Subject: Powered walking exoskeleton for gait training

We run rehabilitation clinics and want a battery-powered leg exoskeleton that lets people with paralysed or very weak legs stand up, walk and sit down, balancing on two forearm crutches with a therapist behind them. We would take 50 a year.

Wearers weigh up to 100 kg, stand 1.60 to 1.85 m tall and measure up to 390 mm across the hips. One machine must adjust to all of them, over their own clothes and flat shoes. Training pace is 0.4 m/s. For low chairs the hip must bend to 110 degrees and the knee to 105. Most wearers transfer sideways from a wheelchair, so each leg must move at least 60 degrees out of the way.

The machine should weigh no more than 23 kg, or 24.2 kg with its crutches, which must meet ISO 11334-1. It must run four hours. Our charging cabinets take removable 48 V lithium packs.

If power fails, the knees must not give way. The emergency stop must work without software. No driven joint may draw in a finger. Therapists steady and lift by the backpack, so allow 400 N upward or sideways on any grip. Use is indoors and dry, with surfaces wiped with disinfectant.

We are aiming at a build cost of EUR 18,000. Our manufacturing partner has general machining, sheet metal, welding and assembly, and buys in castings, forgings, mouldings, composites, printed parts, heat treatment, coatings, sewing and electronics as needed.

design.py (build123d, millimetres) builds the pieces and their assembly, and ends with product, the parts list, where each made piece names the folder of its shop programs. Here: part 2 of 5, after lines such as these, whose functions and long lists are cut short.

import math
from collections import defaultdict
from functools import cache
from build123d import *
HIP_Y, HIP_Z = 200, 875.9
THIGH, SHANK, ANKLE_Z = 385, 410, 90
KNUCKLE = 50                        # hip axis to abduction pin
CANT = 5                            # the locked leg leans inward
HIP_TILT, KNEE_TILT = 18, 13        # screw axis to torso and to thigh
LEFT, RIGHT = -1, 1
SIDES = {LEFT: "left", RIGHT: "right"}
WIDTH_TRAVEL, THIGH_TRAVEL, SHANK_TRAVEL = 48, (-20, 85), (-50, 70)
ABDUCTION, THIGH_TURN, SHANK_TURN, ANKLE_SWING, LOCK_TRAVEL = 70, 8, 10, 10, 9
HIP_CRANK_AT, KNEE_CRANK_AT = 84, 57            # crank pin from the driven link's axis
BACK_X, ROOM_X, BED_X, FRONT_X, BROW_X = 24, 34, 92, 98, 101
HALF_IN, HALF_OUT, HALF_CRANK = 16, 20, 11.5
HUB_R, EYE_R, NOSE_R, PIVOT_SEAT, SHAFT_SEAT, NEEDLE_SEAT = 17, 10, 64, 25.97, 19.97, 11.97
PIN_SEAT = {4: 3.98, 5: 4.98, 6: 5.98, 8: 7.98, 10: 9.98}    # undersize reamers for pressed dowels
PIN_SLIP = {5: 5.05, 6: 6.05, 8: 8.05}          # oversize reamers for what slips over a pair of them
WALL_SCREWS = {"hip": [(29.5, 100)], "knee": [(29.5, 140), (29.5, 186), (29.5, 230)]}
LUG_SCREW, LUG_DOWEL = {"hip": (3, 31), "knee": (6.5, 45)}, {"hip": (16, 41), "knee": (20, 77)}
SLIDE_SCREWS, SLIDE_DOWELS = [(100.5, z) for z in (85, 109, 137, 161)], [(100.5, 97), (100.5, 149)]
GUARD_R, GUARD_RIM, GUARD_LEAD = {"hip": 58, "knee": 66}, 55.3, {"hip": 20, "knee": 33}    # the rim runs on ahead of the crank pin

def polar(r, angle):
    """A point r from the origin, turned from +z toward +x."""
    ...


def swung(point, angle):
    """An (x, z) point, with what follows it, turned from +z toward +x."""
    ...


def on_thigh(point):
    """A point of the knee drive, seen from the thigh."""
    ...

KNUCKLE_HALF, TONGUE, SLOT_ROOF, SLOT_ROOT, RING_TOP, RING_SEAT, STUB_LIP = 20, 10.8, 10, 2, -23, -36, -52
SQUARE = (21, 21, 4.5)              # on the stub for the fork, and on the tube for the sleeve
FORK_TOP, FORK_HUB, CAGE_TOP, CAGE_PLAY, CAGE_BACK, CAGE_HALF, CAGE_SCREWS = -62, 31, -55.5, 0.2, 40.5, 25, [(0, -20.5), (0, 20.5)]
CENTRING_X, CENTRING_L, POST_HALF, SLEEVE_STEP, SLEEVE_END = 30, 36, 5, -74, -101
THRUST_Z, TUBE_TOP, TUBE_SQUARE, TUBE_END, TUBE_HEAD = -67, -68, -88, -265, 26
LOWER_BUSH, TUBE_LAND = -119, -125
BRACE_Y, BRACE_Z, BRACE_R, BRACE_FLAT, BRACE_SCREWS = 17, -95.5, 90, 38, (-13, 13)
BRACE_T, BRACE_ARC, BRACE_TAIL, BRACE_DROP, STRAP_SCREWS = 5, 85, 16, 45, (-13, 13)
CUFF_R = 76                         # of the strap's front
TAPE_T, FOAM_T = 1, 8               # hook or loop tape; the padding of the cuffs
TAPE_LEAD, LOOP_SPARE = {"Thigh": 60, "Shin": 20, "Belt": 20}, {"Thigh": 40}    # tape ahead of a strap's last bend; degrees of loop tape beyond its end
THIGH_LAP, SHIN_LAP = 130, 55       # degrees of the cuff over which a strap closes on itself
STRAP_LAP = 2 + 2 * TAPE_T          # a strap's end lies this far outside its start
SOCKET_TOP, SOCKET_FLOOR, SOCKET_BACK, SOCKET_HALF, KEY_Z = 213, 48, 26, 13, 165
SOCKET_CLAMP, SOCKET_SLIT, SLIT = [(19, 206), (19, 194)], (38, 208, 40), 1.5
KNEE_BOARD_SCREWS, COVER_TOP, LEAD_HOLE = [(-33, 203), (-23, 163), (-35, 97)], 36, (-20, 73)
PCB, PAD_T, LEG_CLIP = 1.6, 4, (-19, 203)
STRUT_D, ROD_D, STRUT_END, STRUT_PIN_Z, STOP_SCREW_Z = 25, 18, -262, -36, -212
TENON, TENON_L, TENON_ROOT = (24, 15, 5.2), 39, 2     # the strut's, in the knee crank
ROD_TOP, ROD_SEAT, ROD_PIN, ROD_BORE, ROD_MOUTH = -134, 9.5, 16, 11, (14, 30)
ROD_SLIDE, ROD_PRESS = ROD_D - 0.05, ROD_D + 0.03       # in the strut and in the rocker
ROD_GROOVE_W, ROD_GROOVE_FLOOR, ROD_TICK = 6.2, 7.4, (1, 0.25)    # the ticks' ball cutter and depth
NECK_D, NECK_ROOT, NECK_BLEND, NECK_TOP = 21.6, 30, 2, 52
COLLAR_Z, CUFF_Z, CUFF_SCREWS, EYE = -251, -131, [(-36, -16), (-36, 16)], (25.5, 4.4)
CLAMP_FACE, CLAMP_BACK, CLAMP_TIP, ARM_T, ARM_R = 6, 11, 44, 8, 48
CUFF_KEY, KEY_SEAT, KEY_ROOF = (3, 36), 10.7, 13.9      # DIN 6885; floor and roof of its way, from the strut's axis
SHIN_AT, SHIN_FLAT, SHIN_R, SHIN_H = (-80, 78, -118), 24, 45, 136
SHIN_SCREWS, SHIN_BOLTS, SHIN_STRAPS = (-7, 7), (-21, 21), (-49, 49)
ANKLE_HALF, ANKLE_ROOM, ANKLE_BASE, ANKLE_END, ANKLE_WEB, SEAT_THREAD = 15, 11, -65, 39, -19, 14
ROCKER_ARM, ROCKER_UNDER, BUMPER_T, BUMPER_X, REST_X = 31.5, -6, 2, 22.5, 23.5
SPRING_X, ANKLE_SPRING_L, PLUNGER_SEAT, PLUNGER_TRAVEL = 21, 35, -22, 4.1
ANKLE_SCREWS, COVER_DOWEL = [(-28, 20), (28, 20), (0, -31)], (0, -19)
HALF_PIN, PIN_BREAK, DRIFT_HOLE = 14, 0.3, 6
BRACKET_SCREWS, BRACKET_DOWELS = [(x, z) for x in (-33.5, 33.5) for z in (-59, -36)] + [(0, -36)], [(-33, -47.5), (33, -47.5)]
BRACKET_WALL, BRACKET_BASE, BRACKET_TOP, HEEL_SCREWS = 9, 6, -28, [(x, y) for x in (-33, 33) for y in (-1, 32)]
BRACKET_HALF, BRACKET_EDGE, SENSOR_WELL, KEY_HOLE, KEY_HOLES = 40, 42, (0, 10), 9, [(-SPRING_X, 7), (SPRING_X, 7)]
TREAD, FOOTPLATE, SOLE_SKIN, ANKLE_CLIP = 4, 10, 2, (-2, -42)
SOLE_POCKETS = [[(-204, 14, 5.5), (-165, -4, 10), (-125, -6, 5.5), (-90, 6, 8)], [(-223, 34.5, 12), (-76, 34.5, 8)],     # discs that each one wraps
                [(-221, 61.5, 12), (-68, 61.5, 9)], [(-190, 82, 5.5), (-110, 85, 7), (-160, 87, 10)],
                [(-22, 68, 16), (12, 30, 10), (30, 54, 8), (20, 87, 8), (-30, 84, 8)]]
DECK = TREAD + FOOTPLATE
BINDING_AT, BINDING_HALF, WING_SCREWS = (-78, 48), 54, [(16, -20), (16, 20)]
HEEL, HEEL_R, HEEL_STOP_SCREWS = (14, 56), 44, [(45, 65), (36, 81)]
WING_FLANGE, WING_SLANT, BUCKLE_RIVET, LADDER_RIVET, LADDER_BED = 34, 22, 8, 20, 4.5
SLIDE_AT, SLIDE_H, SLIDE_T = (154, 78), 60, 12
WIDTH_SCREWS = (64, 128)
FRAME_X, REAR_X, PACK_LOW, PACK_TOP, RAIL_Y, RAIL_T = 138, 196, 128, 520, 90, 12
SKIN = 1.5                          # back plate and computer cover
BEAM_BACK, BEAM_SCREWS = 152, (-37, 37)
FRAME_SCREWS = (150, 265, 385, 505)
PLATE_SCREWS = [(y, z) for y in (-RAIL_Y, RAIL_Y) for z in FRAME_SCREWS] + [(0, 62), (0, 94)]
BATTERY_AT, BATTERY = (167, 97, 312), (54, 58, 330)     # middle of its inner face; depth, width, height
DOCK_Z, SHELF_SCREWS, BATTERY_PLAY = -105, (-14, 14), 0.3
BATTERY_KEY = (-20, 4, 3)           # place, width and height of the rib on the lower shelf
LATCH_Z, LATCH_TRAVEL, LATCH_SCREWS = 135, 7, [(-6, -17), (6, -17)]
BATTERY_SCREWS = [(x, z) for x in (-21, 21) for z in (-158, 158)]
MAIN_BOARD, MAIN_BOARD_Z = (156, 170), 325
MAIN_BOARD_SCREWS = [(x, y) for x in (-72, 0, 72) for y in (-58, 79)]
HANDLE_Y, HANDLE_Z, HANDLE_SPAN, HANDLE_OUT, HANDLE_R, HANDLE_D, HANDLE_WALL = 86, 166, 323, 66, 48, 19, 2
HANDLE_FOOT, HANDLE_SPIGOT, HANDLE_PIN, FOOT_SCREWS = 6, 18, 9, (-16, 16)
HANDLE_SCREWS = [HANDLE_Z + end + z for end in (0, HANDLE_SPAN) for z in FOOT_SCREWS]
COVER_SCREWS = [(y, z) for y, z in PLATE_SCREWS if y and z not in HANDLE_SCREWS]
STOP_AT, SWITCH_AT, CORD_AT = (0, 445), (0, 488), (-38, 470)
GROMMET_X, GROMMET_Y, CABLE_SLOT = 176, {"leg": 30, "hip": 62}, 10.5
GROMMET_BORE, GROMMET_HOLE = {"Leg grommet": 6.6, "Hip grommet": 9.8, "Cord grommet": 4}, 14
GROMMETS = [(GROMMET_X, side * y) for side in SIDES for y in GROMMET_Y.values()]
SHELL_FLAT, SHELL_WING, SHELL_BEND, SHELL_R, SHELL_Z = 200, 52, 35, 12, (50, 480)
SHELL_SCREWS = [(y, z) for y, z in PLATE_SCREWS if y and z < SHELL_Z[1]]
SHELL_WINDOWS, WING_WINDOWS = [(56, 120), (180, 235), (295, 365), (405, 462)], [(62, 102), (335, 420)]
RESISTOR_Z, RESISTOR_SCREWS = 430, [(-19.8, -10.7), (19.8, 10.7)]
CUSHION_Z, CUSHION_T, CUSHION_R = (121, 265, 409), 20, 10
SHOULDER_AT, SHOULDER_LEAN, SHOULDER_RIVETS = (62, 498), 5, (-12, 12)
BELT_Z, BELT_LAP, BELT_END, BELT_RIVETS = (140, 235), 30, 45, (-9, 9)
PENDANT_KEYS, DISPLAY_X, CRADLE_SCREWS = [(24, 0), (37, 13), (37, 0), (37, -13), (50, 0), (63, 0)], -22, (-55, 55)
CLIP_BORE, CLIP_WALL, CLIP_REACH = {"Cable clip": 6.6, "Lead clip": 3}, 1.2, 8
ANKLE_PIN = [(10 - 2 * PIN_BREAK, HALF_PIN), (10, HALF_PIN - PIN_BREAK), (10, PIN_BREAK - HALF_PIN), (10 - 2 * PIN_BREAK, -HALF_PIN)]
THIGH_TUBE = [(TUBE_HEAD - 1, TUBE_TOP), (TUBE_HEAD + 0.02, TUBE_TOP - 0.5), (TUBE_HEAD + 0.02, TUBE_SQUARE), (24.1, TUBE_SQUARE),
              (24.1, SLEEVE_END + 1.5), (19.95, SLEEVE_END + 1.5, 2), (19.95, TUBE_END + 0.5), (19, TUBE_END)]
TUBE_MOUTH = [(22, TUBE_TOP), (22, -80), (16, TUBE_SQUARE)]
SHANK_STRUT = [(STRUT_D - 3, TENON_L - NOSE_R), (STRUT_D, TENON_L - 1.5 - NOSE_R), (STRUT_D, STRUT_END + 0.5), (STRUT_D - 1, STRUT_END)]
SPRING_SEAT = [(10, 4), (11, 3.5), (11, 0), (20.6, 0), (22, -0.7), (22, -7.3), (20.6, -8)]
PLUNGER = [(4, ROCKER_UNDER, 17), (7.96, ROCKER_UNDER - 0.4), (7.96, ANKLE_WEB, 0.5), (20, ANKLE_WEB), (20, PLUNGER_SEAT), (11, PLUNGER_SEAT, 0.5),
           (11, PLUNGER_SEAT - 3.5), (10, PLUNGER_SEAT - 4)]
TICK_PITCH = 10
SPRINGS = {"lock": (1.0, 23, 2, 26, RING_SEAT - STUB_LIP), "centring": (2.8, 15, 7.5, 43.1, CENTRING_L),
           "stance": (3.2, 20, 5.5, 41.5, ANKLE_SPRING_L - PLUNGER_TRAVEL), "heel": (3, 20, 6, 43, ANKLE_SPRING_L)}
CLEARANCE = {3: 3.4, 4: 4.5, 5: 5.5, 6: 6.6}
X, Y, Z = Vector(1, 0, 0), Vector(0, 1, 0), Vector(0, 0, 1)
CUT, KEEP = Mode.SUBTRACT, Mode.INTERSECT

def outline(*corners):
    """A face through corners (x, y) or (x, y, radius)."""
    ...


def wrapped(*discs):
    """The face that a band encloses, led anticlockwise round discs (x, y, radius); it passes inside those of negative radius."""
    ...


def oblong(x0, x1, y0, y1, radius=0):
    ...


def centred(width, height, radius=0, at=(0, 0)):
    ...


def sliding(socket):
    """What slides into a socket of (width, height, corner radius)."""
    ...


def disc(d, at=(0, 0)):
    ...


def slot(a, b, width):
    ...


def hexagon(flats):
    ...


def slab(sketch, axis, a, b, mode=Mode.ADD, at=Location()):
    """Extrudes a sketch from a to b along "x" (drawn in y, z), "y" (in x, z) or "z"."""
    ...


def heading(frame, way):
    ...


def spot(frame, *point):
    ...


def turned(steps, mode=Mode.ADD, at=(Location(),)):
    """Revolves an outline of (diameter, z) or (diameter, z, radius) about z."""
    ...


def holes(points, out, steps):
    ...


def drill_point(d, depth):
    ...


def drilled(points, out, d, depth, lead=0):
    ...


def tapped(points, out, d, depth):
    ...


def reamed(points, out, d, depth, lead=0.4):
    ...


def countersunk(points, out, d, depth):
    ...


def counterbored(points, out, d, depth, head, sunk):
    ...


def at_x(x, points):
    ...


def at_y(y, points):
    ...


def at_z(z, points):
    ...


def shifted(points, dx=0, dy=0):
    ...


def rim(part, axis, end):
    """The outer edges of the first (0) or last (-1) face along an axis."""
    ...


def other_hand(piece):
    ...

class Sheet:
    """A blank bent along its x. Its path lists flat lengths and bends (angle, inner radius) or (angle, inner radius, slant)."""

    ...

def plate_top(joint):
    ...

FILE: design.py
def make_centring_fork():
    """Sits on the stub's square. Either way that the thigh turns, one prong lifts the preloaded spring off its seat in the sleeve;
    at the ends of the turn its shoulders land flat on the sleeve's posts."""
    shoulder = [swung((POST_HALF, y), THIGH_TURN) for y in (10, CAGE_HALF)]
    half = [*shoulder, (CAGE_BACK - 3.5, shoulder[1][1], 2), (CAGE_BACK - 3.5, CENTRING_L / 2), (18, CENTRING_L / 2, 4.2)]
    with BuildPart() as part:
        with BuildSketch(mode=Mode.PRIVATE) as shape:
            add(outline(*half, *[(x, -y, *r) for x, y, *r in half[::-1]]))
            Circle(FORK_HUB / 2)
            fillet([v for v in shape.vertices() if 0 < v.X < 10 and abs(v.Y) < 16], 2.1)
        slab(shape.sketch, "z", THRUST_Z, FORK_TOP)
        slab(disc(FORK_HUB), "z", FORK_TOP, STUB_LIP - 2)
        slab(centred(*SQUARE), "z", THRUST_Z, STUB_LIP, CUT)
    return part.part


def cage_shape():
    return oblong(-POST_HALF, CAGE_BACK, -CAGE_HALF, CAGE_HALF, 3)


CENTRING_Z, CAGE_ROOM, CAGE_WIDTH = (THRUST_Z + FORK_TOP) / 2, SPRINGS["centring"][1] / 2 + 0.2, 14.4


def spring_pocket(way):
    """Half of the centring spring's cage; the cross cuts leave its seats flat."""
    for shape in (centred(CAGE_WIDTH, CENTRING_L - 1), *[slot((-CAGE_WIDTH / 2, y), (CAGE_WIDTH / 2, y), 4.2) for y in (2.1 - CENTRING_L / 2, CENTRING_L / 2 - 2.1)]):
        slab(shape, "z", CENTRING_Z, CENTRING_Z + way * CAGE_ROOM, CUT, Pos(CENTRING_X, 0))


@cache
def make_left_thigh_sleeve():
    """Pressed onto the tube's head and square; it carries the brace and the centring spring, but none of the leg's load."""
    deck = THRUST_Z - CAGE_PLAY
    with BuildPart() as part:
        with BuildSketch(mode=Mode.PRIVATE) as table:
            add(cage_shape())
            Circle(15.5)
            fillet([v for v in table.vertices() if abs(v.X + POST_HALF) < 0.01 and abs(v.Y) < 16], 4.2)
        slab(table.sketch, "z", SLEEVE_STEP, deck)
        slab(wrapped((0, 0, 15.5), (16, BRACE_Y - 2, 2), (-16, BRACE_Y - 2, 2)), "z", SLEEVE_END, SLEEVE_STEP)
        for side in SIDES:
            slab(cage_shape() & oblong(-9, POST_HALF, side * (FORK_HUB / 2 + 1.5), side * 30), "z", deck, FORK_TOP + CAGE_PLAY)
        spring_pocket(-1)
        drilled([(0, 0, deck)], Z, TUBE_HEAD, deck - TUBE_SQUARE)
        slab(centred(*SQUARE), "z", SLEEVE_END, TUBE_SQUARE, CUT)
        drilled(at_z(FORK_TOP + CAGE_PLAY, CAGE_SCREWS), Z, 4, FORK_TOP + CAGE_PLAY - SLEEVE_STEP)
        tapped([(x, BRACE_Y, BRACE_Z) for x in BRACE_SCREWS], Y, 4, 8.1)
    return part.part


def make_right_thigh_sleeve():
    return other_hand(make_left_thigh_sleeve())


def make_spring_cap():
    with BuildPart() as part:
        slab(cage_shape() - slot((-20, 0), (0, 0), FORK_HUB + 1), "z", FORK_TOP + CAGE_PLAY, CAGE_TOP)
        spring_pocket(1)
        drilled(at_z(CAGE_TOP, CAGE_SCREWS), Z, CLEARANCE[4], 7)
    return part.part


KEYWAY = [KEY_Z - THIGH + KNUCKLE - end for end in THIGH_TRAVEL[::-1]]
ROD_GROOVE = [SHANK + STOP_SCREW_Z + end + 1.5 * side for side, end in zip(SIDES, SHANK_TRAVEL)]
THIGH_TICKS = [SLEEVE_END - 1 - TICK_PITCH * k for k in range(1, 11)]
SHANK_TICKS = [SHANK + STRUT_END + SHANK_TRAVEL[0] + TICK_PITCH * k for k in range(13)]


def make_thigh_tube():
    """Turned in one with its head, it holds both bushes of the stub, and hangs by its inner land on the stub's end screw.
    Push-off stretches its back and its outer side, so the round-bottomed ticks lie on its front."""
    ball, depth = ROD_TICK
    with BuildPart() as part:
        turned(THIGH_TUBE)
        turned([*TUBE_MOUTH, (16, LOWER_BUSH), (15.7, LOWER_BUSH), *drill_point(15.7, 1 - LOWER_BUSH)], CUT)
        counterbored([(0, 0, TUBE_END)], -Z, 9.5, LOWER_BUSH - TUBE_END, 15, TUBE_LAND - TUBE_END)
        slab(disc(30) - sliding(SQUARE), "z", SLEEVE_END - 1, TUBE_SQUARE, CUT)
        for z in THIGH_TICKS:
            slab(disc(ball, (depth - (THIGH_TUBE[-2][0] + ball) / 2, z)), "y", -4, 4, CUT)
        slab(slot((0, KEYWAY[0]), (0, KEYWAY[1]), 5.1), "x", 8.5, 11, CUT)  # keyway and end stops
    return part.part


@cache
def make_left_thigh_socket():
    """The thigh link: takes the tube, closes the back of the knee housing and carries the knee board."""
    top = plate_top("knee")
    inside = [on_thigh(p) for p in ((BACK_X, top), (ROOM_X, top), (ROOM_X, 132, 30), (23, 60, 30), (13, 39, 4), (-1, 37))]
    corner = (BACK_X, (SOCKET_TOP + polar(BACK_X, KNEE_TILT)[0]) / polar(1, KNEE_TILT)[1], 4.5)
    with BuildPart() as part:
        slab(outline(*inside, (16, 39, 8), (16, 110, 60), (SOCKET_BACK, 156, 20), (SOCKET_BACK, SOCKET_TOP, 3), on_thigh(corner)), "y", -SOCKET_HALF, SOCKET_HALF)
        slab(outline(*inside, on_thigh((-1, 47, 5)), on_thigh((BACK_X, 96, 30))), "y", -HALF_IN, HALF_IN)
        slab(oblong(-30, 2.2, GUARD_RIM - 3, GUARD_R["knee"] + 2, 4.2), "y", -HALF_IN, HALF_IN, CUT, Rot(0, GUARD_LEAD["knee"] - KNEE_CRANK_AT, 0))  # for the guard's rim
        slab(outline((-14, 82, 5), (-14, SOCKET_TOP - 4, 5), (-72, SOCKET_TOP - 4, 5), (-46.5, 100, 20), (-37.5, 82, 5)), "y", 2 - SOCKET_HALF, SOCKET_HALF, CUT)
        for boss in KNEE_BOARD_SCREWS + [LEG_CLIP]:
            slab(disc(7, boss), "y", -HALF_OUT, -SOCKET_HALF)
            drilled(at_y(-HALF_OUT, [boss]), -Y, 3, 11)
        reamed([(0, 0, SOCKET_TOP)], Z, 20, SOCKET_TOP - SOCKET_FLOOR, 0.6)
        slab(disc(2 * SOCKET_SLIT[2], SOCKET_SLIT[:2]), "y", -SLIT / 2, SLIT / 2, CUT)
        holes(at_y(-SOCKET_HALF, SOCKET_CLAMP), -Y, [(9, 0), (9, -5), (5.5, -5), (5.5, -SOCKET_HALF), (5, -SOCKET_HALF), (5, -2 * SOCKET_HALF)])
        drilled([(SOCKET_BACK, 0, KEY_Z)], X, 5, 20)
        drilled(at_y(SOCKET_HALF, [LEAD_HOLE]), Y, 9, 2 * SOCKET_HALF)
        for side in SIDES:
            tapped(at_y(side * HALF_IN, map(on_thigh, WALL_SCREWS["knee"])), Y * side, 3, 7)
            tapped(at_y(side * HALF_IN, [on_thigh(LUG_SCREW["knee"])]), Y * side, 4, 7.5)
            reamed(at_y(side * HALF_IN, [on_thigh(LUG_DOWEL["knee"])]), Y * side, PIN_SEAT[5], 6.5)
    return part.part


def make_right_thigh_socket():
    return other_hand(make_left_thigh_socket())


@cache
def make_left_board_cover():
    with BuildPart() as part:
        slab(outline((13, 80, 9), (13, SOCKET_TOP + 1, 7), (-46, SOCKET_TOP + 1, 7), (-50, 172, 60), (-46, 84, 9)), "y", -COVER_TOP, -SOCKET_HALF)
        fillet(rim(part, Axis.Y, 0), 6)
        with BuildPart(mode=CUT) as room:
            slab(outline((11, 82.2, 7), (11, SOCKET_TOP - 1, 5), (-44, SOCKET_TOP - 1, 5), (-48, 172, 58), (-44, 86, 7)), "y", 2 - COVER_TOP, -SOCKET_HALF)
            fillet(rim(room, Axis.Y, 0), 4)
        for boss in KNEE_BOARD_SCREWS:
            slab(disc(7.4, boss), "y", 1 - COVER_TOP, -HALF_OUT - PCB)
        counterbored(at_y(-COVER_TOP, KNEE_BOARD_SCREWS), -Y, CLEARANCE[3], 20, 6, 1)
        slab(outline(*map(on_thigh, ((5, 60), (50, 60), (50, 150), (BACK_X - 0.5, 150), (BACK_X - 2, 95)))), "y", -HALF_OUT - 0.3, 0, CUT)
        for plugs in (oblong(-55, -41, 104, 162), centred(9, 11, at=(LEG_CLIP[0] + CLIP_REACH, SOCKET_TOP + 1)), oblong(-29, 3, 75, 89)):
            slab(plugs, "y", 5.5 - COVER_TOP, 0, CUT)
    return part.part


def make_right_board_cover():
    return other_hand(make_left_board_cover())


@cache
def thigh_brace_blank(side):
    """Sweeps down from the sleeve and round the back of the thigh."""
    sheet, top = Sheet(BRACE_T, BRACE_FLAT, (BRACE_ARC, BRACE_R), BRACE_TAIL), BRACE_DROP + 14
    corners = [(0, -25, 8), (sheet.length, -25, 6), (sheet.length, 25, 6), (BRACE_FLAT - 2, top, 10), (0, top, 8)]
    return sheet.cut(outline(*[(x, side * y, r) for x, y, r in corners]))


def brace_holes(side):
    """On its inner face: the places of the screws into the sleeve, and of those that hold the strap."""
    sheet = thigh_brace_blank(side)
    return ([Pos(BRACE_FLAT / 2 + x, side * BRACE_DROP, BRACE_T) for x in BRACE_SCREWS],
            [sheet.panel(1) * Pos(sheet.length - BRACE_TAIL / 2, y, BRACE_T) for y in STRAP_SCREWS])


def thigh_brace(side):
    sunk, threaded = brace_holes(side)
    with BuildPart() as part:
        add(thigh_brace_blank(side).formed())
        countersunk([place.position for place in sunk], Z, 4, BRACE_T)
        turned([(5, 0), (4, -0.5), (4, -BRACE_T)], CUT, threaded)
    return part.part


def make_left_thigh_brace():
    return thigh_brace(LEFT)


def make_right_thigh_brace():
    return thigh_brace(RIGHT)


CUFF_REAR_R = BRACE_R + (2 * (CUFF_R - BRACE_R) + STRAP_LAP - polar(BRACE_TAIL, BRACE_ARC)[0]) / (1 + polar(1, BRACE_ARC)[1])


def cuff_rear(inset):
    """Along the brace, and on round to the thigh's inner side."""
    return (BRACE_ARC, BRACE_R - inset), BRACE_TAIL, (180 - BRACE_ARC, CUFF_REAR_R - inset)


@cache
def thigh_strap_blank():
    """Bonded and screwed inside the brace; its rear end comes round and closes on its front end.
    It is drawn on a thigh of 530 mm girth, and closes on any from 470 to 680 with 90 mm of lap or more."""
    s, c = polar(1, BRACE_ARC)
    sheet = Sheet(2, TAPE_LEAD["Thigh"], (180, CUFF_R - 2), BRACE_FLAT, *cuff_rear(2),
                  BRACE_FLAT + (BRACE_R - CUFF_REAR_R) * s + BRACE_TAIL * c, (THIGH_LAP, CUFF_R - 2 + STRAP_LAP), 4)
    return sheet.strip(50, 0, *[disc(7.5, (sheet.starts[4] + BRACE_TAIL / 2, y)) for y in STRAP_SCREWS])


def make_thigh_strap():
    return thigh_strap_blank().formed()


@cache
def thigh_pad_blank():
    return Sheet(FOAM_T, BRACE_FLAT / 2 - 1, (180, CUFF_R - 2 - FOAM_T), TAPE_LEAD["Thigh"] - 1).strip(62)


def make_thigh_pad():
    return thigh_pad_blank().formed()


@cache
def brace_pad_blank():
    return Sheet(FOAM_T, BRACE_FLAT / 2 - 1, *cuff_rear(2 + FOAM_T), 12).strip(62)


def make_brace_pad():
    return brace_pad_blank().formed()


def coil(name):
    wire, outside, _, _, fitted = SPRINGS[name]
    return ring(outside - 2 * wire, outside, fitted)


def make_lock_spring():
    return coil("lock")


def make_centring_spring():
    return coil("centring")


def make_stance_spring():
    return coil("stance")


def make_heel_spring():
    return coil("heel")


# ======== Shank

STRUT_SLIT = 26


def key_shape():
    width, length = CUFF_KEY
    return slot((0, (width - length) / 2), (0, (length - width) / 2), width)


def make_shank_strut():
    """Its tenon carries the knee's bending and the cuff's twist; the dowel only keeps it in."""
    with BuildPart() as part:
        slab(centred(40, 40), "z", STRUT_END, -NOSE_R)
        slab(sliding(TENON), "z", -NOSE_R, TENON_L - NOSE_R)
        fillet(part.faces().filter_by(Axis.Z).sort_by(Axis.Z)[1].inner_wires()[0].edges(), TENON_ROOT)
        turned(SHANK_STRUT, KEEP)
        reamed([(0, 0, STRUT_END)], -Z, ROD_D, ROD_TOP - SHANK_TRAVEL[0] - STRUT_END + 1, 0.5)
        drilled([(0, 10, STRUT_PIN_Z)], Y, 5, 20)
        slab(oblong(-15, 15, STRUT_END, STRUT_END + STRUT_SLIT), "y", -SLIT / 2, SLIT / 2, CUT)
        drilled([(0, 13, STOP_SCREW_Z)], Y, 3, 26)  # for either leg's stop screw
        slab(key_shape(), "x", -KEY_SEAT, -KEY_ROOF, CUT, Pos(0, 0, CUFF_Z))
    return part.part


def make_shank_rod():
    """Drawn from the ankle pin upward; hardened to 42 HRC and ground. Push-off stretches its back by 410 MPa, so that side is left smooth:
    the groove, which limits its length and its turn, lies on the inner side, and the round-bottomed ticks on the outer."""
    top, (ball, depth) = SHANK + ROD_TOP, ROD_TICK
    with BuildPart() as part:
        turned([(ROD_SLIDE - 1, top), (ROD_SLIDE, top - 0.5), (ROD_SLIDE, NECK_TOP), (ROD_PRESS, NECK_TOP), (ROD_PRESS, ROD_SEAT + 0.5), (ROD_PRESS - 1, ROD_SEAT)])
        drilled([(0, 0, top)], Z, ROD_BORE, top)
        holes([(0, 0, top)], Z, [(ROD_MOUTH[0], 0), *drill_point(*ROD_MOUTH)])
        for z in SHANK_TICKS:
            slab(disc(ball, (depth - (ROD_SLIDE + ball) / 2, z)), "x", -4, 4, CUT)
        slab(oblong(-ROD_GROOVE_W / 2, ROD_GROOVE_W / 2, *ROD_GROOVE, 1.6), "y", ROD_GROOVE_FLOOR, 10, CUT)
        drilled([(0, 10, ROD_PIN)], Y, 5.2, 20)
    return part.part


def make_shank_collar():
    with BuildPart() as part:
        slab(wrapped((0, 0, 15.5), (27, -5, 3), (27, 5, 3)), "z", -9, 9)
        drilled([(0, 0, 9)], Z, STRUT_D, 18, 0.4)
        slab(oblong(0, 31, -SLIT / 2, SLIT / 2), "z", -9, 9, CUT)
        holes([(17.5, -16, 0)], -Y, [(9, 0), (9, -10), (5.5, -10), (5.5, -16), (5, -16), (5, -32)])
        holes([(*EYE, 9)], Z, [(5.5, 0), (4.5, -0.5), (4.5, -17.5), (5.5, -18)])  # guides the foot cable
    return part.part


def make_cuff_clamp():
    """The shin arm's two screws also draw it shut on the strut."""
    with BuildPart() as part:
        slab(wrapped((0, 0, 15), (-14.5, CLAMP_BACK + 8.5, -8.5), (2 - CLAMP_TIP, CLAMP_BACK - 2, 2), (2 - CLAMP_TIP, 2 - CLAMP_FACE, 2),
                     (-19.5, -CLAMP_FACE - 8.5, -8.5)), "z", -26, 26)
        drilled([(0, 0, 26)], Z, STRUT_D, 52, 0.4)
        slab(oblong(-CLAMP_TIP, 0, -SLIT / 2, SLIT / 2), "z", -26, 26, CUT)
        slab(centred(KEY_ROOF, CUFF_KEY[0] + 0.1, at=(-KEY_ROOF / 2, 0)), "z", -26, 26, CUT)
        counterbored(at_y(-CLAMP_FACE, CUFF_SCREWS), -Y, 6, CLAMP_FACE + CLAMP_BACK, CLEARANCE[6], CLAMP_FACE)
    return part.part


ARM_START = 19.5


@cache
def shin_arm_blank(side):
    sheet = Sheet(ARM_T, CLAMP_TIP - ARM_START, (90, ARM_R), SHIN_AT[1] + CLAMP_FACE - ARM_R + 16)
    tip, end, neck = SHIN_AT[2] - CUFF_Z, sheet.length, sheet.starts[2] + 6
    corners = [(0, -29, 3), (22, -29, 8), (neck, tip - 11, 20), (end, tip - 11, 4), (end, tip + 11, 4), (neck, tip + 11, 60), (0, 29, 3)]
    return sheet.cut(outline(*[(x, -side * y, r) for x, y, r in corners]))


def arm_holes(side):
    """Sizes and places on its inner face; they are drilled after bending."""
    sheet = shin_arm_blank(side)
    return ([(CLEARANCE[6], Pos(-x - ARM_START, z, ARM_T)) for x, z in CUFF_SCREWS]
            + [(CLEARANCE[5], sheet.panel(1) * Pos(sheet.length - 16 + y, side * (CUFF_Z - SHIN_AT[2]), ARM_T)) for y in SHIN_SCREWS])


def shin_arm(side):
    with BuildPart() as part:
        add(shin_arm_blank(side).formed())
        for d, place in arm_holes(side):
            turned([(d, 0), (d, -ARM_T)], CUT, [place])
    return part.part


def make_left_shin_arm():
    return shin_arm(LEFT)


def make_right_shin_arm():
    return shin_arm(RIGHT)


def make_shin_mount():
    with BuildPart() as part:
        slab(centred(28, 62, 5), "z", 0, 4)
        slab(centred(28, 22), "z", 4, 12)
        drilled([(x, 0, 12) for x in SHIN_SCREWS], Z, 5, 12)
        drilled([(0, y, 4) for y in SHIN_BOLTS], Z, CLEARANCE[4], 4)
    return part.part


@cache
def shin_shell_blank():
    sheet = Sheet(3, 22, (90, SHIN_R), SHIN_FLAT, (90, SHIN_R), 22)
    return sheet.strip(SHIN_H, 20)


def shin_holes():
    sheet = shin_shell_blank()
    return [sheet.panel(1) * Pos(sheet.length / 2, y, sheet.thickness) for y in SHIN_BOLTS]


def make_shin_shell():
    """Its bolts lie flush, so that nothing hard stands over the shin bone."""
    with BuildPart() as part:
        add(shin_shell_blank().formed())
        countersunk([place.position for place in shin_holes()], -X, 4, 3)
    return part.part


@cache
def shin_cushion_blank():
    corner = 70, SHIN_R - PAD_T - FOAM_T
    return Sheet(FOAM_T, 2, corner, SHIN_FLAT, corner, 2).strip(SHIN_H)


def make_shin_cushion():
    return shin_cushion_blank().formed()


@cache
def shin_pad_blank():
    """Opens behind the calf, and has a window on each side."""
    corner, end = (90, SHIN_R - PAD_T), SHIN_FLAT / 2 - 0.2
    sheet = Sheet(PAD_T, end, corner, 42, corner, SHIN_FLAT, corner, 42, corner, end)
    window = outline((19, -30), (19, 30), (1, 30, 17), (1, -30, 17))
    return sheet.strip(SHIN_H + 12, 0, Pos(sheet.starts[2], 0) * window, Pos(sheet.starts[7], 0) * Rot(0, 0, 180) * window)


def make_shin_pad():
    return shin_pad_blank().formed()


@cache
def shin_strap_blank():
    """Goes round shell and calf, and closes on itself at the back."""
    corner = 90, SHIN_R + 3
    return Sheet(2, SHIN_FLAT, corner, 39, corner, SHIN_FLAT, corner, 39 + STRAP_LAP, corner, SHIN_FLAT, (SHIN_LAP, corner[1] + STRAP_LAP), 3).strip(32)


def make_shin_strap():
    return shin_strap_blank().formed()


# ======== Ankle and foot

def ankle_shape():
    half = [(ANKLE_END, ANKLE_BASE, 3), (ANKLE_END, -30, 60), (35, 30, 10)]
    return outline(*half, *[(-x, *rest) for x, *rest in half[::-1]])


def ankle_cover_seat(play=0):
    half = [(13 + play, -38 - play, 6.2 + play), (13 + play, -17 - play, 6.2 - play), (50, -17 - play), (50, 40)]
    return outline(*half, *[(-x, *rest) for x, *rest in half[::-1]])


def ankle_pin_seat(side, d):
    """Its floor keeps the pin in, and has a hole for a drift"""
    floor = ANKLE_ROOM - HALF_PIN - 0.1
    holes([(0, side * ANKLE_ROOM, 0)], Y * -side, [(d + 2 * PIN_BREAK, 0), (d, -PIN_BREAK), (d, floor), (DRIFT_HOLE, floor), (DRIFT_HOLE, ANKLE_ROOM - ANKLE_HALF)])


def make_ankle_pin():
    """Its chamfers are short, so that it bears on most of each shallow seat."""
    return round_part(ANKLE_PIN)


def make_ankle_housing():
    """Two preloaded plungers stand against its web and hold the foot square; the web's sloping lands carry the steel washers that end the swing.
    At push-off the front one takes 8.5 kN, or 45 MPa."""
    land = lambda x: (x, (ROCKER_UNDER - BUMPER_T - polar(x, ANKLE_SWING)[0]) / polar(1, ANKLE_SWING)[1])
    half = [land(4), (*land(ROCKER_ARM + 2), 3.1), (ROCKER_ARM + 2, 11.5, 3.1), (20, 11.5), (20, 32)]
    with BuildPart() as part:
        slab(ankle_shape(), "y", -ANKLE_HALF, ANKLE_HALF)
        chamfer([*rim(part, Axis.Y, 0), *rim(part, Axis.Y, -1)], 1.5)
        slab(ankle_cover_seat(0.1), "y", ANKLE_ROOM, ANKLE_HALF, CUT)
        slab(outline(*half, *[(-x, *rest) for x, *rest in half[::-1]]) + disc(21), "y", -ANKLE_ROOM, ANKLE_ROOM, CUT)
        ankle_pin_seat(LEFT, PIN_SEAT[10])
        tapped(at_y(ANKLE_ROOM, ANKLE_SCREWS), Y, 4, 9.2)
        reamed(at_y(ANKLE_ROOM, [COVER_DOWEL]), Y, PIN_SEAT[8], 10.5)  # holds the cover against its half of the pin's load
        tapped(at_y(-ANKLE_HALF, BRACKET_SCREWS), -Y, 5, 8.2)
        reamed(at_y(-ANKLE_HALF, BRACKET_DOWELS), -Y, PIN_SEAT[6], 7.5)
        holes([(0, 0, ANKLE_BASE)], -Z, [(14, 0), *drill_point(14, 20)])  # lightens it
        roof = ANKLE_BASE - ANKLE_WEB
        for side in SIDES:
            holes([(side * SPRING_X, 0, ANKLE_BASE)], -Z, [(22, 0), (22, -SEAT_THREAD), (21, -SEAT_THREAD), (21, roof), (9.2, roof), (8, roof - 0.6), (8, roof - 10)])  # M22 x 1
            tapped(at_x(side * ANKLE_END, [ANKLE_CLIP]), X * side, 3, 5)
    return part.part


def make_ankle_cover():
    with BuildPart() as part:
        slab(ankle_shape() & ankle_cover_seat(), "y", ANKLE_ROOM, ANKLE_HALF)
        chamfer(rim(part, Axis.Y, -1), 1.5)
        ankle_pin_seat(RIGHT, 10)
        drilled(at_y(ANKLE_ROOM, [COVER_DOWEL]), -Y, PIN_SLIP[8], 4, 0.4)
        countersunk(at_y(ANKLE_HALF, ANKLE_SCREWS), Y, 4, 4)
    return part.part


def make_ankle_rocker():
    """The shank rod is pressed into its neck, down to the floor; the dowel only keeps it in."""
    half = ANKLE_ROOM - 0.1
    arm = [(ROCKER_ARM, ROCKER_UNDER), (ROCKER_ARM, 0.5, 2), (12, 7, 8), (12, NECK_TOP)]
    with BuildPart() as part:
        with BuildSketch(mode=Mode.PRIVATE) as shape:
            add(outline(*arm, *[(-x, *rest) for x, *rest in arm[::-1]]))
            Circle(9.5)
            fillet([v for v in shape.vertices() if abs(v.X) < 20 and abs(v.Y - ROCKER_UNDER) < 0.01], 4.2)
        slab(shape.sketch, "y", -half, half)
        turned([(NECK_D, NECK_TOP), (NECK_D, NECK_ROOT, NECK_BLEND), (80, NECK_ROOT), (80, -10)], KEEP)
        drilled([(0, half, 0)], Y, 12, 2 * half, 0.4)
        drilled([(0, 0, NECK_TOP)], Z, ROD_D, NECK_TOP - ROD_SEAT, 0.5)
        drilled([(0, half, ROD_PIN)], Y, PIN_SEAT[5], 2 * half, 0.3)
        drilled([(x, 0, ROCKER_UNDER) for x in (-REST_X, REST_X)], -Z, PIN_SEAT[10], 4)  # seats of the hardened rests
    return part.part


def make_spring_seat():
    """A key through the sole screws it up, and sets the spring's preload."""
    with BuildPart() as part:
        turned(SPRING_SEAT)
        slab(hexagon(6), "z", SPRING_SEAT[-1][1], SPRING_SEAT[0][1], CUT)
    return part.part


def make_ankle_plunger():
    return round_part(PLUNGER)


def make_ankle_bracket():
    """Drawn from the ankle pin, square to the floor. Two dowels pass the foot's moment to the housing, and five screws clamp the face."""
    low, lean, outside = DECK - ANKLE_Z, Rot(CANT, 0, 0), -ANKLE_HALF - BRACKET_WALL
    on_face = lambda y, z: ((y - z * math.sin(math.radians(CANT))) / math.cos(math.radians(CANT)), z)
    with BuildPart() as part:
        slab(outline(on_face(outside, low), (BRACKET_EDGE, low), (BRACKET_EDGE, low + BRACKET_BASE), (*on_face(-ANKLE_HALF, low + BRACKET_BASE), 4.2),
                     (*on_face(-ANKLE_HALF, BRACKET_TOP), 0.5), (*on_face(outside, BRACKET_TOP), 3)), "x", -BRACKET_HALF, BRACKET_HALF)
        countersunk([spot(lean, p) for p in at_y(outside, BRACKET_SCREWS)], heading(lean, -Y), 5, BRACKET_WALL + 0.01)
        drilled([spot(lean, p) for p in at_y(outside, BRACKET_DOWELS)], heading(lean, -Y), PIN_SLIP[6], BRACKET_WALL + 0.01)
        drilled(at_z(low, HEEL_SCREWS), -Z, 5, BRACKET_BASE)
        drilled(at_z(low, KEY_HOLES), -Z, KEY_HOLE, BRACKET_BASE)
        slab(centred(18, 10, 3.2, SENSOR_WELL), "z", low, low + BRACKET_BASE, CUT)  # the sensors' tails pass under it, and come up beneath the housing
        slab(oblong(-9, 9, SENSOR_WELL[1], BRACKET_EDGE), "z", low, low + 0.6, CUT)
    return part.part


def sole_shape():
    return wrapped((*HEEL, HEEL_R), (-66, 395, -300), (-160, 52, 48), (-196, 45, 43), (-158, 32, 50), (31, -3, 10))


WING_AT = {side: Pos(BINDING_AT[0], BINDING_AT[1] + side * (BINDING_HALF - 9 - WING_FLANGE), DECK) * Rot(0, 0, 90 * side) for side in SIDES}
WING_HOLES = [tuple(spot(place, *p))[:2] for place in WING_AT.values() for p in WING_SCREWS]


@cache
def make_left_footplate():
    """Ribbed under the toe and solid toward the bracket. Push-off stretches its underside, so the binding's holes are blind."""
    with BuildPart() as part:
        slab(sole_shape(), "z", TREAD, DECK)
        chamfer(rim(part, Axis.Z, -1), 1.5)
        for discs in SOLE_POCKETS:
            slab(wrapped(*discs), "z", TREAD, DECK - SOLE_SKIN, CUT)
        countersunk(at_z(TREAD, HEEL_SCREWS), -Z, 5, FOOTPLATE)
        tapped(at_z(DECK, WING_HOLES), Z, 4, 6.1)
        drilled(at_z(TREAD, HEEL_STOP_SCREWS), -Z, 4, FOOTPLATE)
        drilled(at_z(TREAD, KEY_HOLES), -Z, KEY_HOLE, FOOTPLATE)
    return part.part


def make_right_footplate():
    return other_hand(make_left_footplate())


@cache
def make_left_tread():
    with BuildPart() as part:
        slab(sole_shape(), "z", 0, TREAD)
        for x in range(-231, 50, 14):
            slab(centred(4.6, 200, at=(x, 45)), "z", 0, 2, CUT)
        for place in KEY_HOLES:
            slab(centred(KEY_HOLE, KEY_HOLE, 3, place), "z", 0, TREAD, CUT)
    return part.part


def make_right_tread():
    return other_hand(make_left_tread())


@cache
def heel_pad_blank():
    return Sheet(BRACKET_BASE).cut(outline((-38, 43, 3), (50, 43, 3), (52, 56, 3), (37, 56, 3), (27, 81, 5), (27, 96, 5), (-38, 93, 3)))


def make_heel_pad():
    return heel_pad_blank().formed()


@cache
def make_left_heel_stop():
    """The binding presses the shoe back against its lip."""
    with BuildPart() as part:
        slab(disc(2 * HEEL_R, HEEL) & outline((39, 58, 2), (60, 58), (60, 100), (29, 100), (29, 82, 5)), "z", 0, 4)
        with BuildPart():
            slab(disc(2 * HEEL_R + 2, HEEL) - disc(2 * HEEL_R - 10, HEEL), "z", 0, 32)
            slab(outline((42, 0), (76, 0), (72, 32, 8), (44, 32, 8)), "x", 40, 60, KEEP)
        countersunk(at_z(4, HEEL_STOP_SCREWS), Z, 4, 4)
    return part.part


def make_right_heel_stop():
    return other_hand(make_left_heel_stop())


@cache
def toe_pad_blank():
    return Sheet(2).cut(wrapped((-121, 90, 4), (-160, 52, 45), (-196, 45, 40), (-158, 32, 47), (-121, -10, 4)))


def make_toe_pad():
    return toe_pad_blank().formed()

@cache
def wing_blank(side):
    """One side of the binding. Its second bend slants, so that the top follows the instep."""
    sheet = Sheet(3, WING_FLANGE, (90, 6), 28, (55, 25, side * WING_SLANT), 42)
    line, allowance = sheet.bends[1][:2]
    top = [(*tuple(spot(line, u, v))[:2], *r) for u, v, *r in ((-2, -37), (allowance + 2, -43), (allowance + 42, -41, 14),
                                                                (allowance + 42, 41, 14), (allowance + 2, 43), (-2, 37))]
    rivet = tuple(spot(line, allowance + (BUCKLE_RIVET if side == LEFT else LADDER_RIVET), 0))[:2]
    return sheet.cut(outline((0, -34, 6), (sheet.starts[2] + 2, -34), *top, (sheet.starts[2] + 2, 34), (0, 34, 6)),
                     disc(4.1, rivet), slot(*[(sheet.starts[2] + 9, y) for y in (-12, 12)], 6), *[disc(CLEARANCE[4], p) for p in WING_SCREWS])


def wing_top(side):
    """The outer face of a wing's top: x runs toward its tip, z out of it."""
    sheet = wing_blank(side)
    line, allowance = sheet.bends[1][:2]
    return WING_AT[side] * sheet.panel(2) * line * Pos(allowance, 0) * Rot(180, 0, 0)


def make_buckle_wing():
    return wing_blank(LEFT).formed()


def make_ladder_wing():
    return wing_blank(RIGHT).formed()


# ======== Torso

def make_pelvis_beam():
    """Drawn about the middle of the width slides' height"""
    floor = SLIDE_AT[0] - SLIDE_T / 2
    with BuildPart() as part:
        slab(centred(280, 88, 6), "x", FRAME_X, BEAM_BACK)
        slab(centred(300, SLIDE_H + 0.1), "x", floor, BEAM_BACK, CUT)
        for side in SIDES:
            for middle, width in ((32, 46), (96, 46)):
                slab(centred(width, 54, 7, (side * middle, 0)), "x", FRAME_X, floor, CUT)
            drilled([(floor, side * y, 0) for y in WIDTH_SCREWS], X, 6, 10)
            drilled([(BEAM_BACK, side * RAIL_Y, z) for z in BEAM_SCREWS], X, 6, 14)
        drilled([(floor, y, z - SLIDE_AT[1]) for y, z in PLATE_SCREWS if not y], X, 4, 10)
    return part.part


SLIDE_FLANGE = 8


@cache
def make_left_width_slide():
    """Drawn from the face that meets the hip housing; the arm points along +y."""
    face = HIP_Y - HALF_OUT
    here = lambda points: shifted([swung(p, HIP_TILT) for p in points], -SLIDE_AT[0], -SLIDE_AT[1])
    low, high = here(SLIDE_SCREWS)[::3]
    with BuildPart() as part:
        slab(wrapped((*low, 9), (-4, -SLIDE_H / 2 - 9, 5), (3, -SLIDE_H / 2 - 9, 5), (3, SLIDE_H / 2 + 9, 5), (*high, 8), (high[0] - 22, 14, 8)), "y", 0, SLIDE_FLANGE)
        arm = [(SLIDE_FLANGE - 1, SLIDE_H / 2 + 9), (SLIDE_FLANGE, SLIDE_H / 2 + 9), (SLIDE_FLANGE, SLIDE_H / 2, 8.5), (face - 6, SLIDE_H / 2)]
        slab(outline(*arm, *[(y, -z, *r) for y, z, *r in arm[::-1]]), "x", -SLIDE_T / 2, SLIDE_T / 2)
        for y in WIDTH_SCREWS:
            slab(slot((face - y + 0.3, 0), (face - y + WIDTH_TRAVEL - 0.3, 0), CLEARANCE[6]), "x", -SLIDE_T, SLIDE_T, CUT)
        for side in SIDES:
            slab(centred(56, 14, 5.5, (138, side * 17)), "x", -3, SLIDE_T, CUT)  # only beyond the length that the hip twists
        drilled(at_y(0, here(SLIDE_SCREWS)), -Y, CLEARANCE[6], SLIDE_FLANGE)
        drilled(at_y(0, here(SLIDE_DOWELS)), -Y, PIN_SLIP[5], SLIDE_FLANGE, 0.4)
    return part.part


def make_right_width_slide():
    return other_hand(make_left_width_slide())


SHELF_Z = [BATTERY_AT[2] + side * (BATTERY[2] / 2 + BATTERY_PLAY + 6) for side in SIDES]
RAIL_FOOT = (20, 30)  # its depth at the lower and the upper screw


def make_torso_rail():
    """One side of the backpack; its foot bridges the width slide."""
    low, high = SLIDE_AT[1] - SLIDE_H / 2 - 1, SLIDE_AT[1] + SLIDE_H / 2 + 1
    toe, neck = [BEAM_BACK + depth for depth in RAIL_FOOT]
    ribs = sorted({*FRAME_SCREWS, *HANDLE_SCREWS})[:-1]
    with BuildPart() as part:
        slab(outline((BEAM_BACK, 34), (toe, 34, 1), (toe, low + 4, 10), (neck, high - 6, 10), (neck, PACK_LOW, 4.5), (REAR_X, PACK_LOW, 2), (REAR_X, PACK_TOP, 2),
                     (FRAME_X, PACK_TOP), (FRAME_X, 126), (BEAM_BACK, 126, 3.2), (BEAM_BACK, high), (161, high, 3.2), (161, low, 3.2), (BEAM_BACK, low)), "y", -RAIL_T / 2, RAIL_T / 2)
        for side in SIDES:
            for a, b in zip(ribs, ribs[1:]):
                slab(oblong(FRAME_X + 4, REAR_X - 4, a + 5, b - 5, 7), "y", side, side * RAIL_T, CUT)
        slab(centred(12, 24, 3.2, (BATTERY_AT[0], BATTERY_AT[2] + DOCK_Z)), "y", -2, 2, CUT)
        tapped([(FRAME_X, 0, z) for z in FRAME_SCREWS], -X, 4, 10)
        tapped([(REAR_X, 0, z) for y, z in COVER_SCREWS if y > 0], X, 4, 10)
        tapped([(REAR_X, 0, z) for z in HANDLE_SCREWS], X, 5, 14)
        drilled([(neck, 0, SLIDE_AT[1] + z) for z in BEAM_SCREWS], X, CLEARANCE[6], RAIL_FOOT[1])
        drilled([(BATTERY_AT[0] + x, RAIL_T / 2, z) for x in SHELF_SCREWS for z in SHELF_Z], Y, 4, RAIL_T)
    return part.part


PACK_HALF = RAIL_Y + RAIL_T / 2
BACK_PLANE = Plane((FRAME_X - SKIN, 0, 0), x_dir=Y, z_dir=X).location


def shoulder_place(side):
    """On the back plate's front face: x runs up the strap, z forward."""
    return Pos(FRAME_X - SKIN, side * SHOULDER_AT[0], SHOULDER_AT[1]) * Rot(-side * SHOULDER_LEAN, 0, 0) * Plane((0, 0, 0), x_dir=Z, z_dir=-X).location


SHOULDER_HOLES = [tuple(spot(shoulder_place(side), 0, y))[1:] for side in SIDES for y in SHOULDER_RIVETS]


@cache
def back_plate_blank():
    """Its edges stop the batteries."""
    return Sheet(SKIN).cut(oblong(-PACK_HALF - 4, PACK_HALF + 4, 34, PACK_TOP + SKIN, 4), *[disc(CLEARANCE[4], p) for p in PLATE_SCREWS],
                        *[disc(4.2, p) for p in shifted(MAIN_BOARD_SCREWS, 0, MAIN_BOARD_Z)], *[disc(4.1, p) for p in SHOULDER_HOLES],
                        *[disc(CLEARANCE[3], p) for p in shifted(RESISTOR_SCREWS, 0, RESISTOR_Z)], *[centred(80, 78, 10, (side * 50, 82)) for side in SIDES])


def make_back_plate():
    return back_plate_blank().formed()


@cache
def computer_cover_blank():
    """Underside, back and top of the backpack. The blank's y is the torso's."""
    flange = REAR_X - FRAME_X - 2.5
    sheet = Sheet(SKIN, flange, (90, 2), PACK_TOP - PACK_LOW - 4, (90, 2), flange)
    back = lambda y, z: (sheet.starts[2] + z - (PACK_LOW + 2), y)
    half = [(0, PACK_HALF - RAIL_T - 0.5), (sheet.starts[2] + 1.5, PACK_HALF - RAIL_T - 0.5, 1), (sheet.starts[2] + 1.5, PACK_HALF), (sheet.length, PACK_HALF)]
    flat = outline(*[(x, -y, *r) for x, y, *r in half], *half[::-1])
    for x, y in shifted(GROMMETS, -FRAME_X - 0.5):  # the cover slides on over the harnesses
        flat = (flat - oblong(-1, x, y - CABLE_SLOT / 2, y + CABLE_SLOT / 2) - disc(GROMMET_HOLE, (x, y))).face()
    return sheet.cut(flat,
                       *[disc(CLEARANCE[4], back(y, z)) for y, z in COVER_SCREWS],
                       *[disc(CLEARANCE[5], back(side * RAIL_Y, z)) for side in SIDES for z in HANDLE_SCREWS],
                       *[slot(back(-40, z), back(40, z), 3) for first in (160, 360) for z in range(first, first + 45, 9)],
                       disc(GROMMET_HOLE, back(*CORD_AT)),
                       *[disc(4.1, (sheet.length - BATTERY_AT[0] + FRAME_X + 0.5, y)) for y in CRADLE_SCREWS],
                       disc(22.3, back(*STOP_AT)), centred(12.9, 19.2, at=back(*SWITCH_AT)))


def make_computer_cover():
    return computer_cover_blank().formed()


def make_handle():
    with BuildPart() as part:
        with BuildLine(Plane.XZ) as path:
            FilletPolyline((0, 0), (HANDLE_OUT, 0), (HANDLE_OUT, HANDLE_SPAN), (0, HANDLE_SPAN), radius=HANDLE_R)
        with BuildSketch(Plane.YZ):
            Circle(HANDLE_D / 2)
            Circle(HANDLE_D / 2 - HANDLE_WALL, mode=CUT)
        sweep(path=path.wire())
        drilled([(HANDLE_PIN, HANDLE_D / 2, z) for z in (0, HANDLE_SPAN)], Y, 4, HANDLE_D)
    return part.part


def make_handle_foot():
    """The handle is pinned on its spigot; its screws go through the cover into the rail."""
    with BuildPart() as part:
        slab(centred(2 * (PACK_HALF - HANDLE_Y), 44, 4), "z", -HANDLE_FOOT, 0)
        slab(disc(HANDLE_D - 2 * HANDLE_WALL - 0.06), "z", 0, HANDLE_SPIGOT)
        drilled([(RAIL_Y - HANDLE_Y, y, 0) for y in FOOT_SCREWS], Z, CLEARANCE[5], HANDLE_FOOT)
        drilled([(10, 0, HANDLE_PIN)], X, PIN_SEAT[4], 20)
    return part.part


def make_battery_case():
    """Open toward the backpack, which lies at y = 0. Only its lower end has the groove for the shelf's rib, so it goes in one way up."""
    depth, width, height = BATTERY
    with BuildPart() as part:
        slab(centred(depth, height, 3), "y", -width, -2.5)
        fillet(rim(part, Axis.Y, 0), 2)
        slab(centred(depth - 4, height - 4, 1), "y", 2 - width, 0, CUT)
        y, wide, high = BATTERY_KEY
        slab(centred(depth - 4, wide + 6, at=(0, y)), "z", 2 - height / 2, high + 3 - height / 2)
        for boss in BATTERY_SCREWS:
            slab(centred(9, 10, at=boss), "y", 2 - width, -2.5)
        slab(centred(depth, wide + 1, at=(0, y)), "z", -height / 2, high + 0.5 - height / 2, CUT)
        drilled(at_y(-2.5, BATTERY_SCREWS), Y, 2.3, 9)
        latch_holes = [(x, side * (LATCH_Z + z)) for side in SIDES for x, z in LATCH_SCREWS]
        for boss in latch_holes:
            slab(disc(8, boss), "y", 2 - width, 9.5 - width)
        drilled(at_y(-width, latch_holes), -Y, 2.3, 8)
        for side in SIDES:  # ribs that locate the cells
            slab(centred(depth - 4, 2, at=(0, side * 147.2)), "y", 2 - width, -2.5)
    return part.part


def make_battery_lid():
    with BuildPart() as part:
        slab(centred(BATTERY[0], BATTERY[2], 3), "y", -2.5, 0)
        holes(at_y(0, BATTERY_SCREWS), Y, [(5.6, 0), (3.2, -1.2), (3.2, -2.5)])
        slab(centred(16.4, 28.4, 2, (0, DOCK_Z)), "y", -3, 0, CUT)
    return part.part


@cache
def make_upper_battery_shelf():
    """The battery slides in from behind, between two shelves: its latches ride up the rims and drop into the gaps."""
    half, width = BATTERY[0] / 2, BATTERY[1]
    with BuildPart() as part:
        slab(outline((-half - 2, 1), (-half - 2, -width - 3, 3), (-13, -width - 11, 4), (13, -width - 11, 4), (half + 2, -width - 3, 3), (half + 2, 1)), "z", -12, 6)
        slab(oblong(-40, 40, -width - BATTERY_PLAY, 2), "z", 0, 6, CUT)
        slab(centred(12 + 2 * BATTERY_PLAY, 30, at=(0, -width)), "z", 0, 6, CUT)
        for side in SIDES:
            slab(outline((side * 14, 6), (side * (half + 2), 0), (side * (half + 2), 6)), "y", -width - 12, 0, CUT)
        slab(oblong(-8, 8, -width + 4, -8, 3), "z", -9, 0, CUT)
        counterbored([(x, -width - 12, -6) for x in SHELF_SCREWS], -Y, CLEARANCE[4], width + 13, 8, width + 5)
    return part.part


def make_battery_shelf():
    y, wide, high = BATTERY_KEY
    with BuildPart() as part:
        add(make_upper_battery_shelf())
        slab(centred(BATTERY[0] + 4, wide, 1.5, (0, y)), "z", -1.5, high)
    return part.part


@cache
def back_shell_blank():
    """Screwed to both rails, it takes the pull of the belts on its wings; the tongue below carries the sacral cushion."""
    sheet = Sheet(3, SHELL_WING, (SHELL_BEND, SHELL_R), SHELL_FLAT, (SHELL_BEND, SHELL_R), SHELL_WING)
    middle, (low, top) = sheet.length / 2, SHELL_Z
    half = [(45, low - 82, 14), (68, low - 45, 20), (68, low, 4), (middle, low, 25), (middle, top - 62, 20), (middle - SHELL_WING + 10, top, 15)]
    windows = [oblong(middle + side * 7, middle + side * (50 if span[0] < 100 else 76), *span, 10) for side in SIDES for span in SHELL_WINDOWS]
    windows += [oblong(middle + side * (middle - 42), middle + side * (middle - 12), *span, 10) for side in SIDES for span in WING_WINDOWS]
    windows.append(oblong(middle - 32, middle + 32, low - 70, low - 25, 12))
    return sheet.cut(outline(*[(middle + y, *rest) for y, *rest in half], *[(middle - y, *rest) for y, *rest in half[::-1]]), *windows,
                     *[disc(CLEARANCE[4], (middle - y, z)) for y, z in SHELL_SCREWS],
                     *[disc(4.1, (middle + side * (middle + x), z)) for side in SIDES for x, z in wing_rivets()])


def make_back_shell():
    return back_shell_blank().formed()


def cushion(shape):
    with BuildPart() as part:  # cloth-faced foam
        slab(shape, "z", 0, CUSHION_T)
        fillet(rim(part, Axis.Z, -1), CUSHION_R)
    return part.part


def make_back_cushion():
    return cushion(centred(SHELL_FLAT - 2, 136, 12))


def make_side_cushion():
    return cushion(centred(SHELL_WING - 2, 136, 22))


def make_shoulder_cushion():
    return cushion(centred(SHELL_WING - 2, 84, 22))


def make_sacral_cushion():
    return cushion(outline((-44, -40, 14), (44, -40, 14), (66, -4, 20), (66, 40, 12), (-66, 40, 12), (-66, -4, 20)))


FLAP_SIDE, FLAP_R, FLAP_T, BELT_R = 93, 100, 3, 27
SHELL_X = FRAME_X - SKIN - 3  # on spacers, clear of the back plate's screw heads
WING_SIN, WING_COS = polar(1, SHELL_BEND)
WING_TIP = (SHELL_X - (SHELL_R + 3) * (1 - WING_COS) - SHELL_WING * WING_SIN, SHELL_FLAT / 2 + (SHELL_R + 3) * WING_SIN + SHELL_WING * WING_COS)
WAIST_HALF, WAIST_R = WING_TIP[1] + BELT_R * (1 - WING_SIN), FLAP_R + FLAP_T + 2 * TAPE_T      # inside the belts
WAIST_FRONT = WING_TIP[0] - BELT_R * WING_COS - FLAP_SIDE - WAIST_R


def shell_wing(side):
    """The outside of a strap that lies on the shell's wing: x runs from the wing's edge onward, z toward the wearer."""
    return Plane((WING_TIP[0], side * WING_TIP[1], 0), x_dir=(-WING_SIN, side * WING_COS, 0), z_dir=(-WING_COS, -side * WING_SIN, 0)).offset(-2).location


@cache
def torso_flap_blank():
    sheet = Sheet(FLAP_T, FLAP_SIDE, (90, FLAP_R), 2 * (WAIST_HALF - WAIST_R), (90, FLAP_R), FLAP_SIDE)
    front, end = sheet.starts[2] + 25, sheet.length
    return sheet.cut(outline((0, 112, 10), (front, 72, 150), (end - front, 72, 150), (end, 112, 10), (end, 326, 10), (end - front, 268, 150), (front, 268, 150), (0, 326, 10)))


def make_torso_flap():
    return torso_flap_blank().formed()


@cache
def torso_belt_blank():
    """Riveted to the shell; the wearer draws it forward by its ring and presses it onto the flap's loop tape."""
    sheet = Sheet(2, BELT_LAP, (90 - SHELL_BEND, BELT_R), FLAP_SIDE, (90, WAIST_R), WAIST_HALF - WAIST_R - BELT_END)
    return sheet.strip(38, 0, *[disc(4.1, (BELT_LAP / 2, y)) for y in BELT_RIVETS])


def make_torso_belt():
    return torso_belt_blank().formed()


@cache
def ring_tab_blank():
    """Folded round the D-ring's bar and sewn shut."""
    return Sheet(1, 20, (180, 2.5), 4, (90, 1), 2, (-90, 1), 13).strip(34)


def make_ring_tab():
    return ring_tab_blank().formed()


SHOULDER_ARC, WEBBING_TURN, WEBBING_TAIL, WEBBING_LAP, WEBBING_RIVETS = (168, 98), 78, 45, 46, (10, 26)


@cache
def shoulder_strap_blank():
    sheet = Sheet(PAD_T, 62, SHOULDER_ARC, 150)
    return sheet.cut(outline((0, -26, 3), (sheet.starts[2] + 30, -26, 100), (sheet.length, -19, 17), (sheet.length, 19, 17), (sheet.starts[2] + 30, 26, 100), (0, 26, 3)),
                     *[disc(4.1, (12, y)) for y in SHOULDER_RIVETS])


def make_shoulder_strap():
    return shoulder_strap_blank().formed()


def webbing_place(side):
    strap = shoulder_strap_blank()
    return shoulder_place(side) * Pos(-12, 0) * strap.panel(1) * Pos(strap.length - 20, 0, -4) * Rot(0, 0, side * WEBBING_TURN) * Pos(-WEBBING_TAIL, 0)
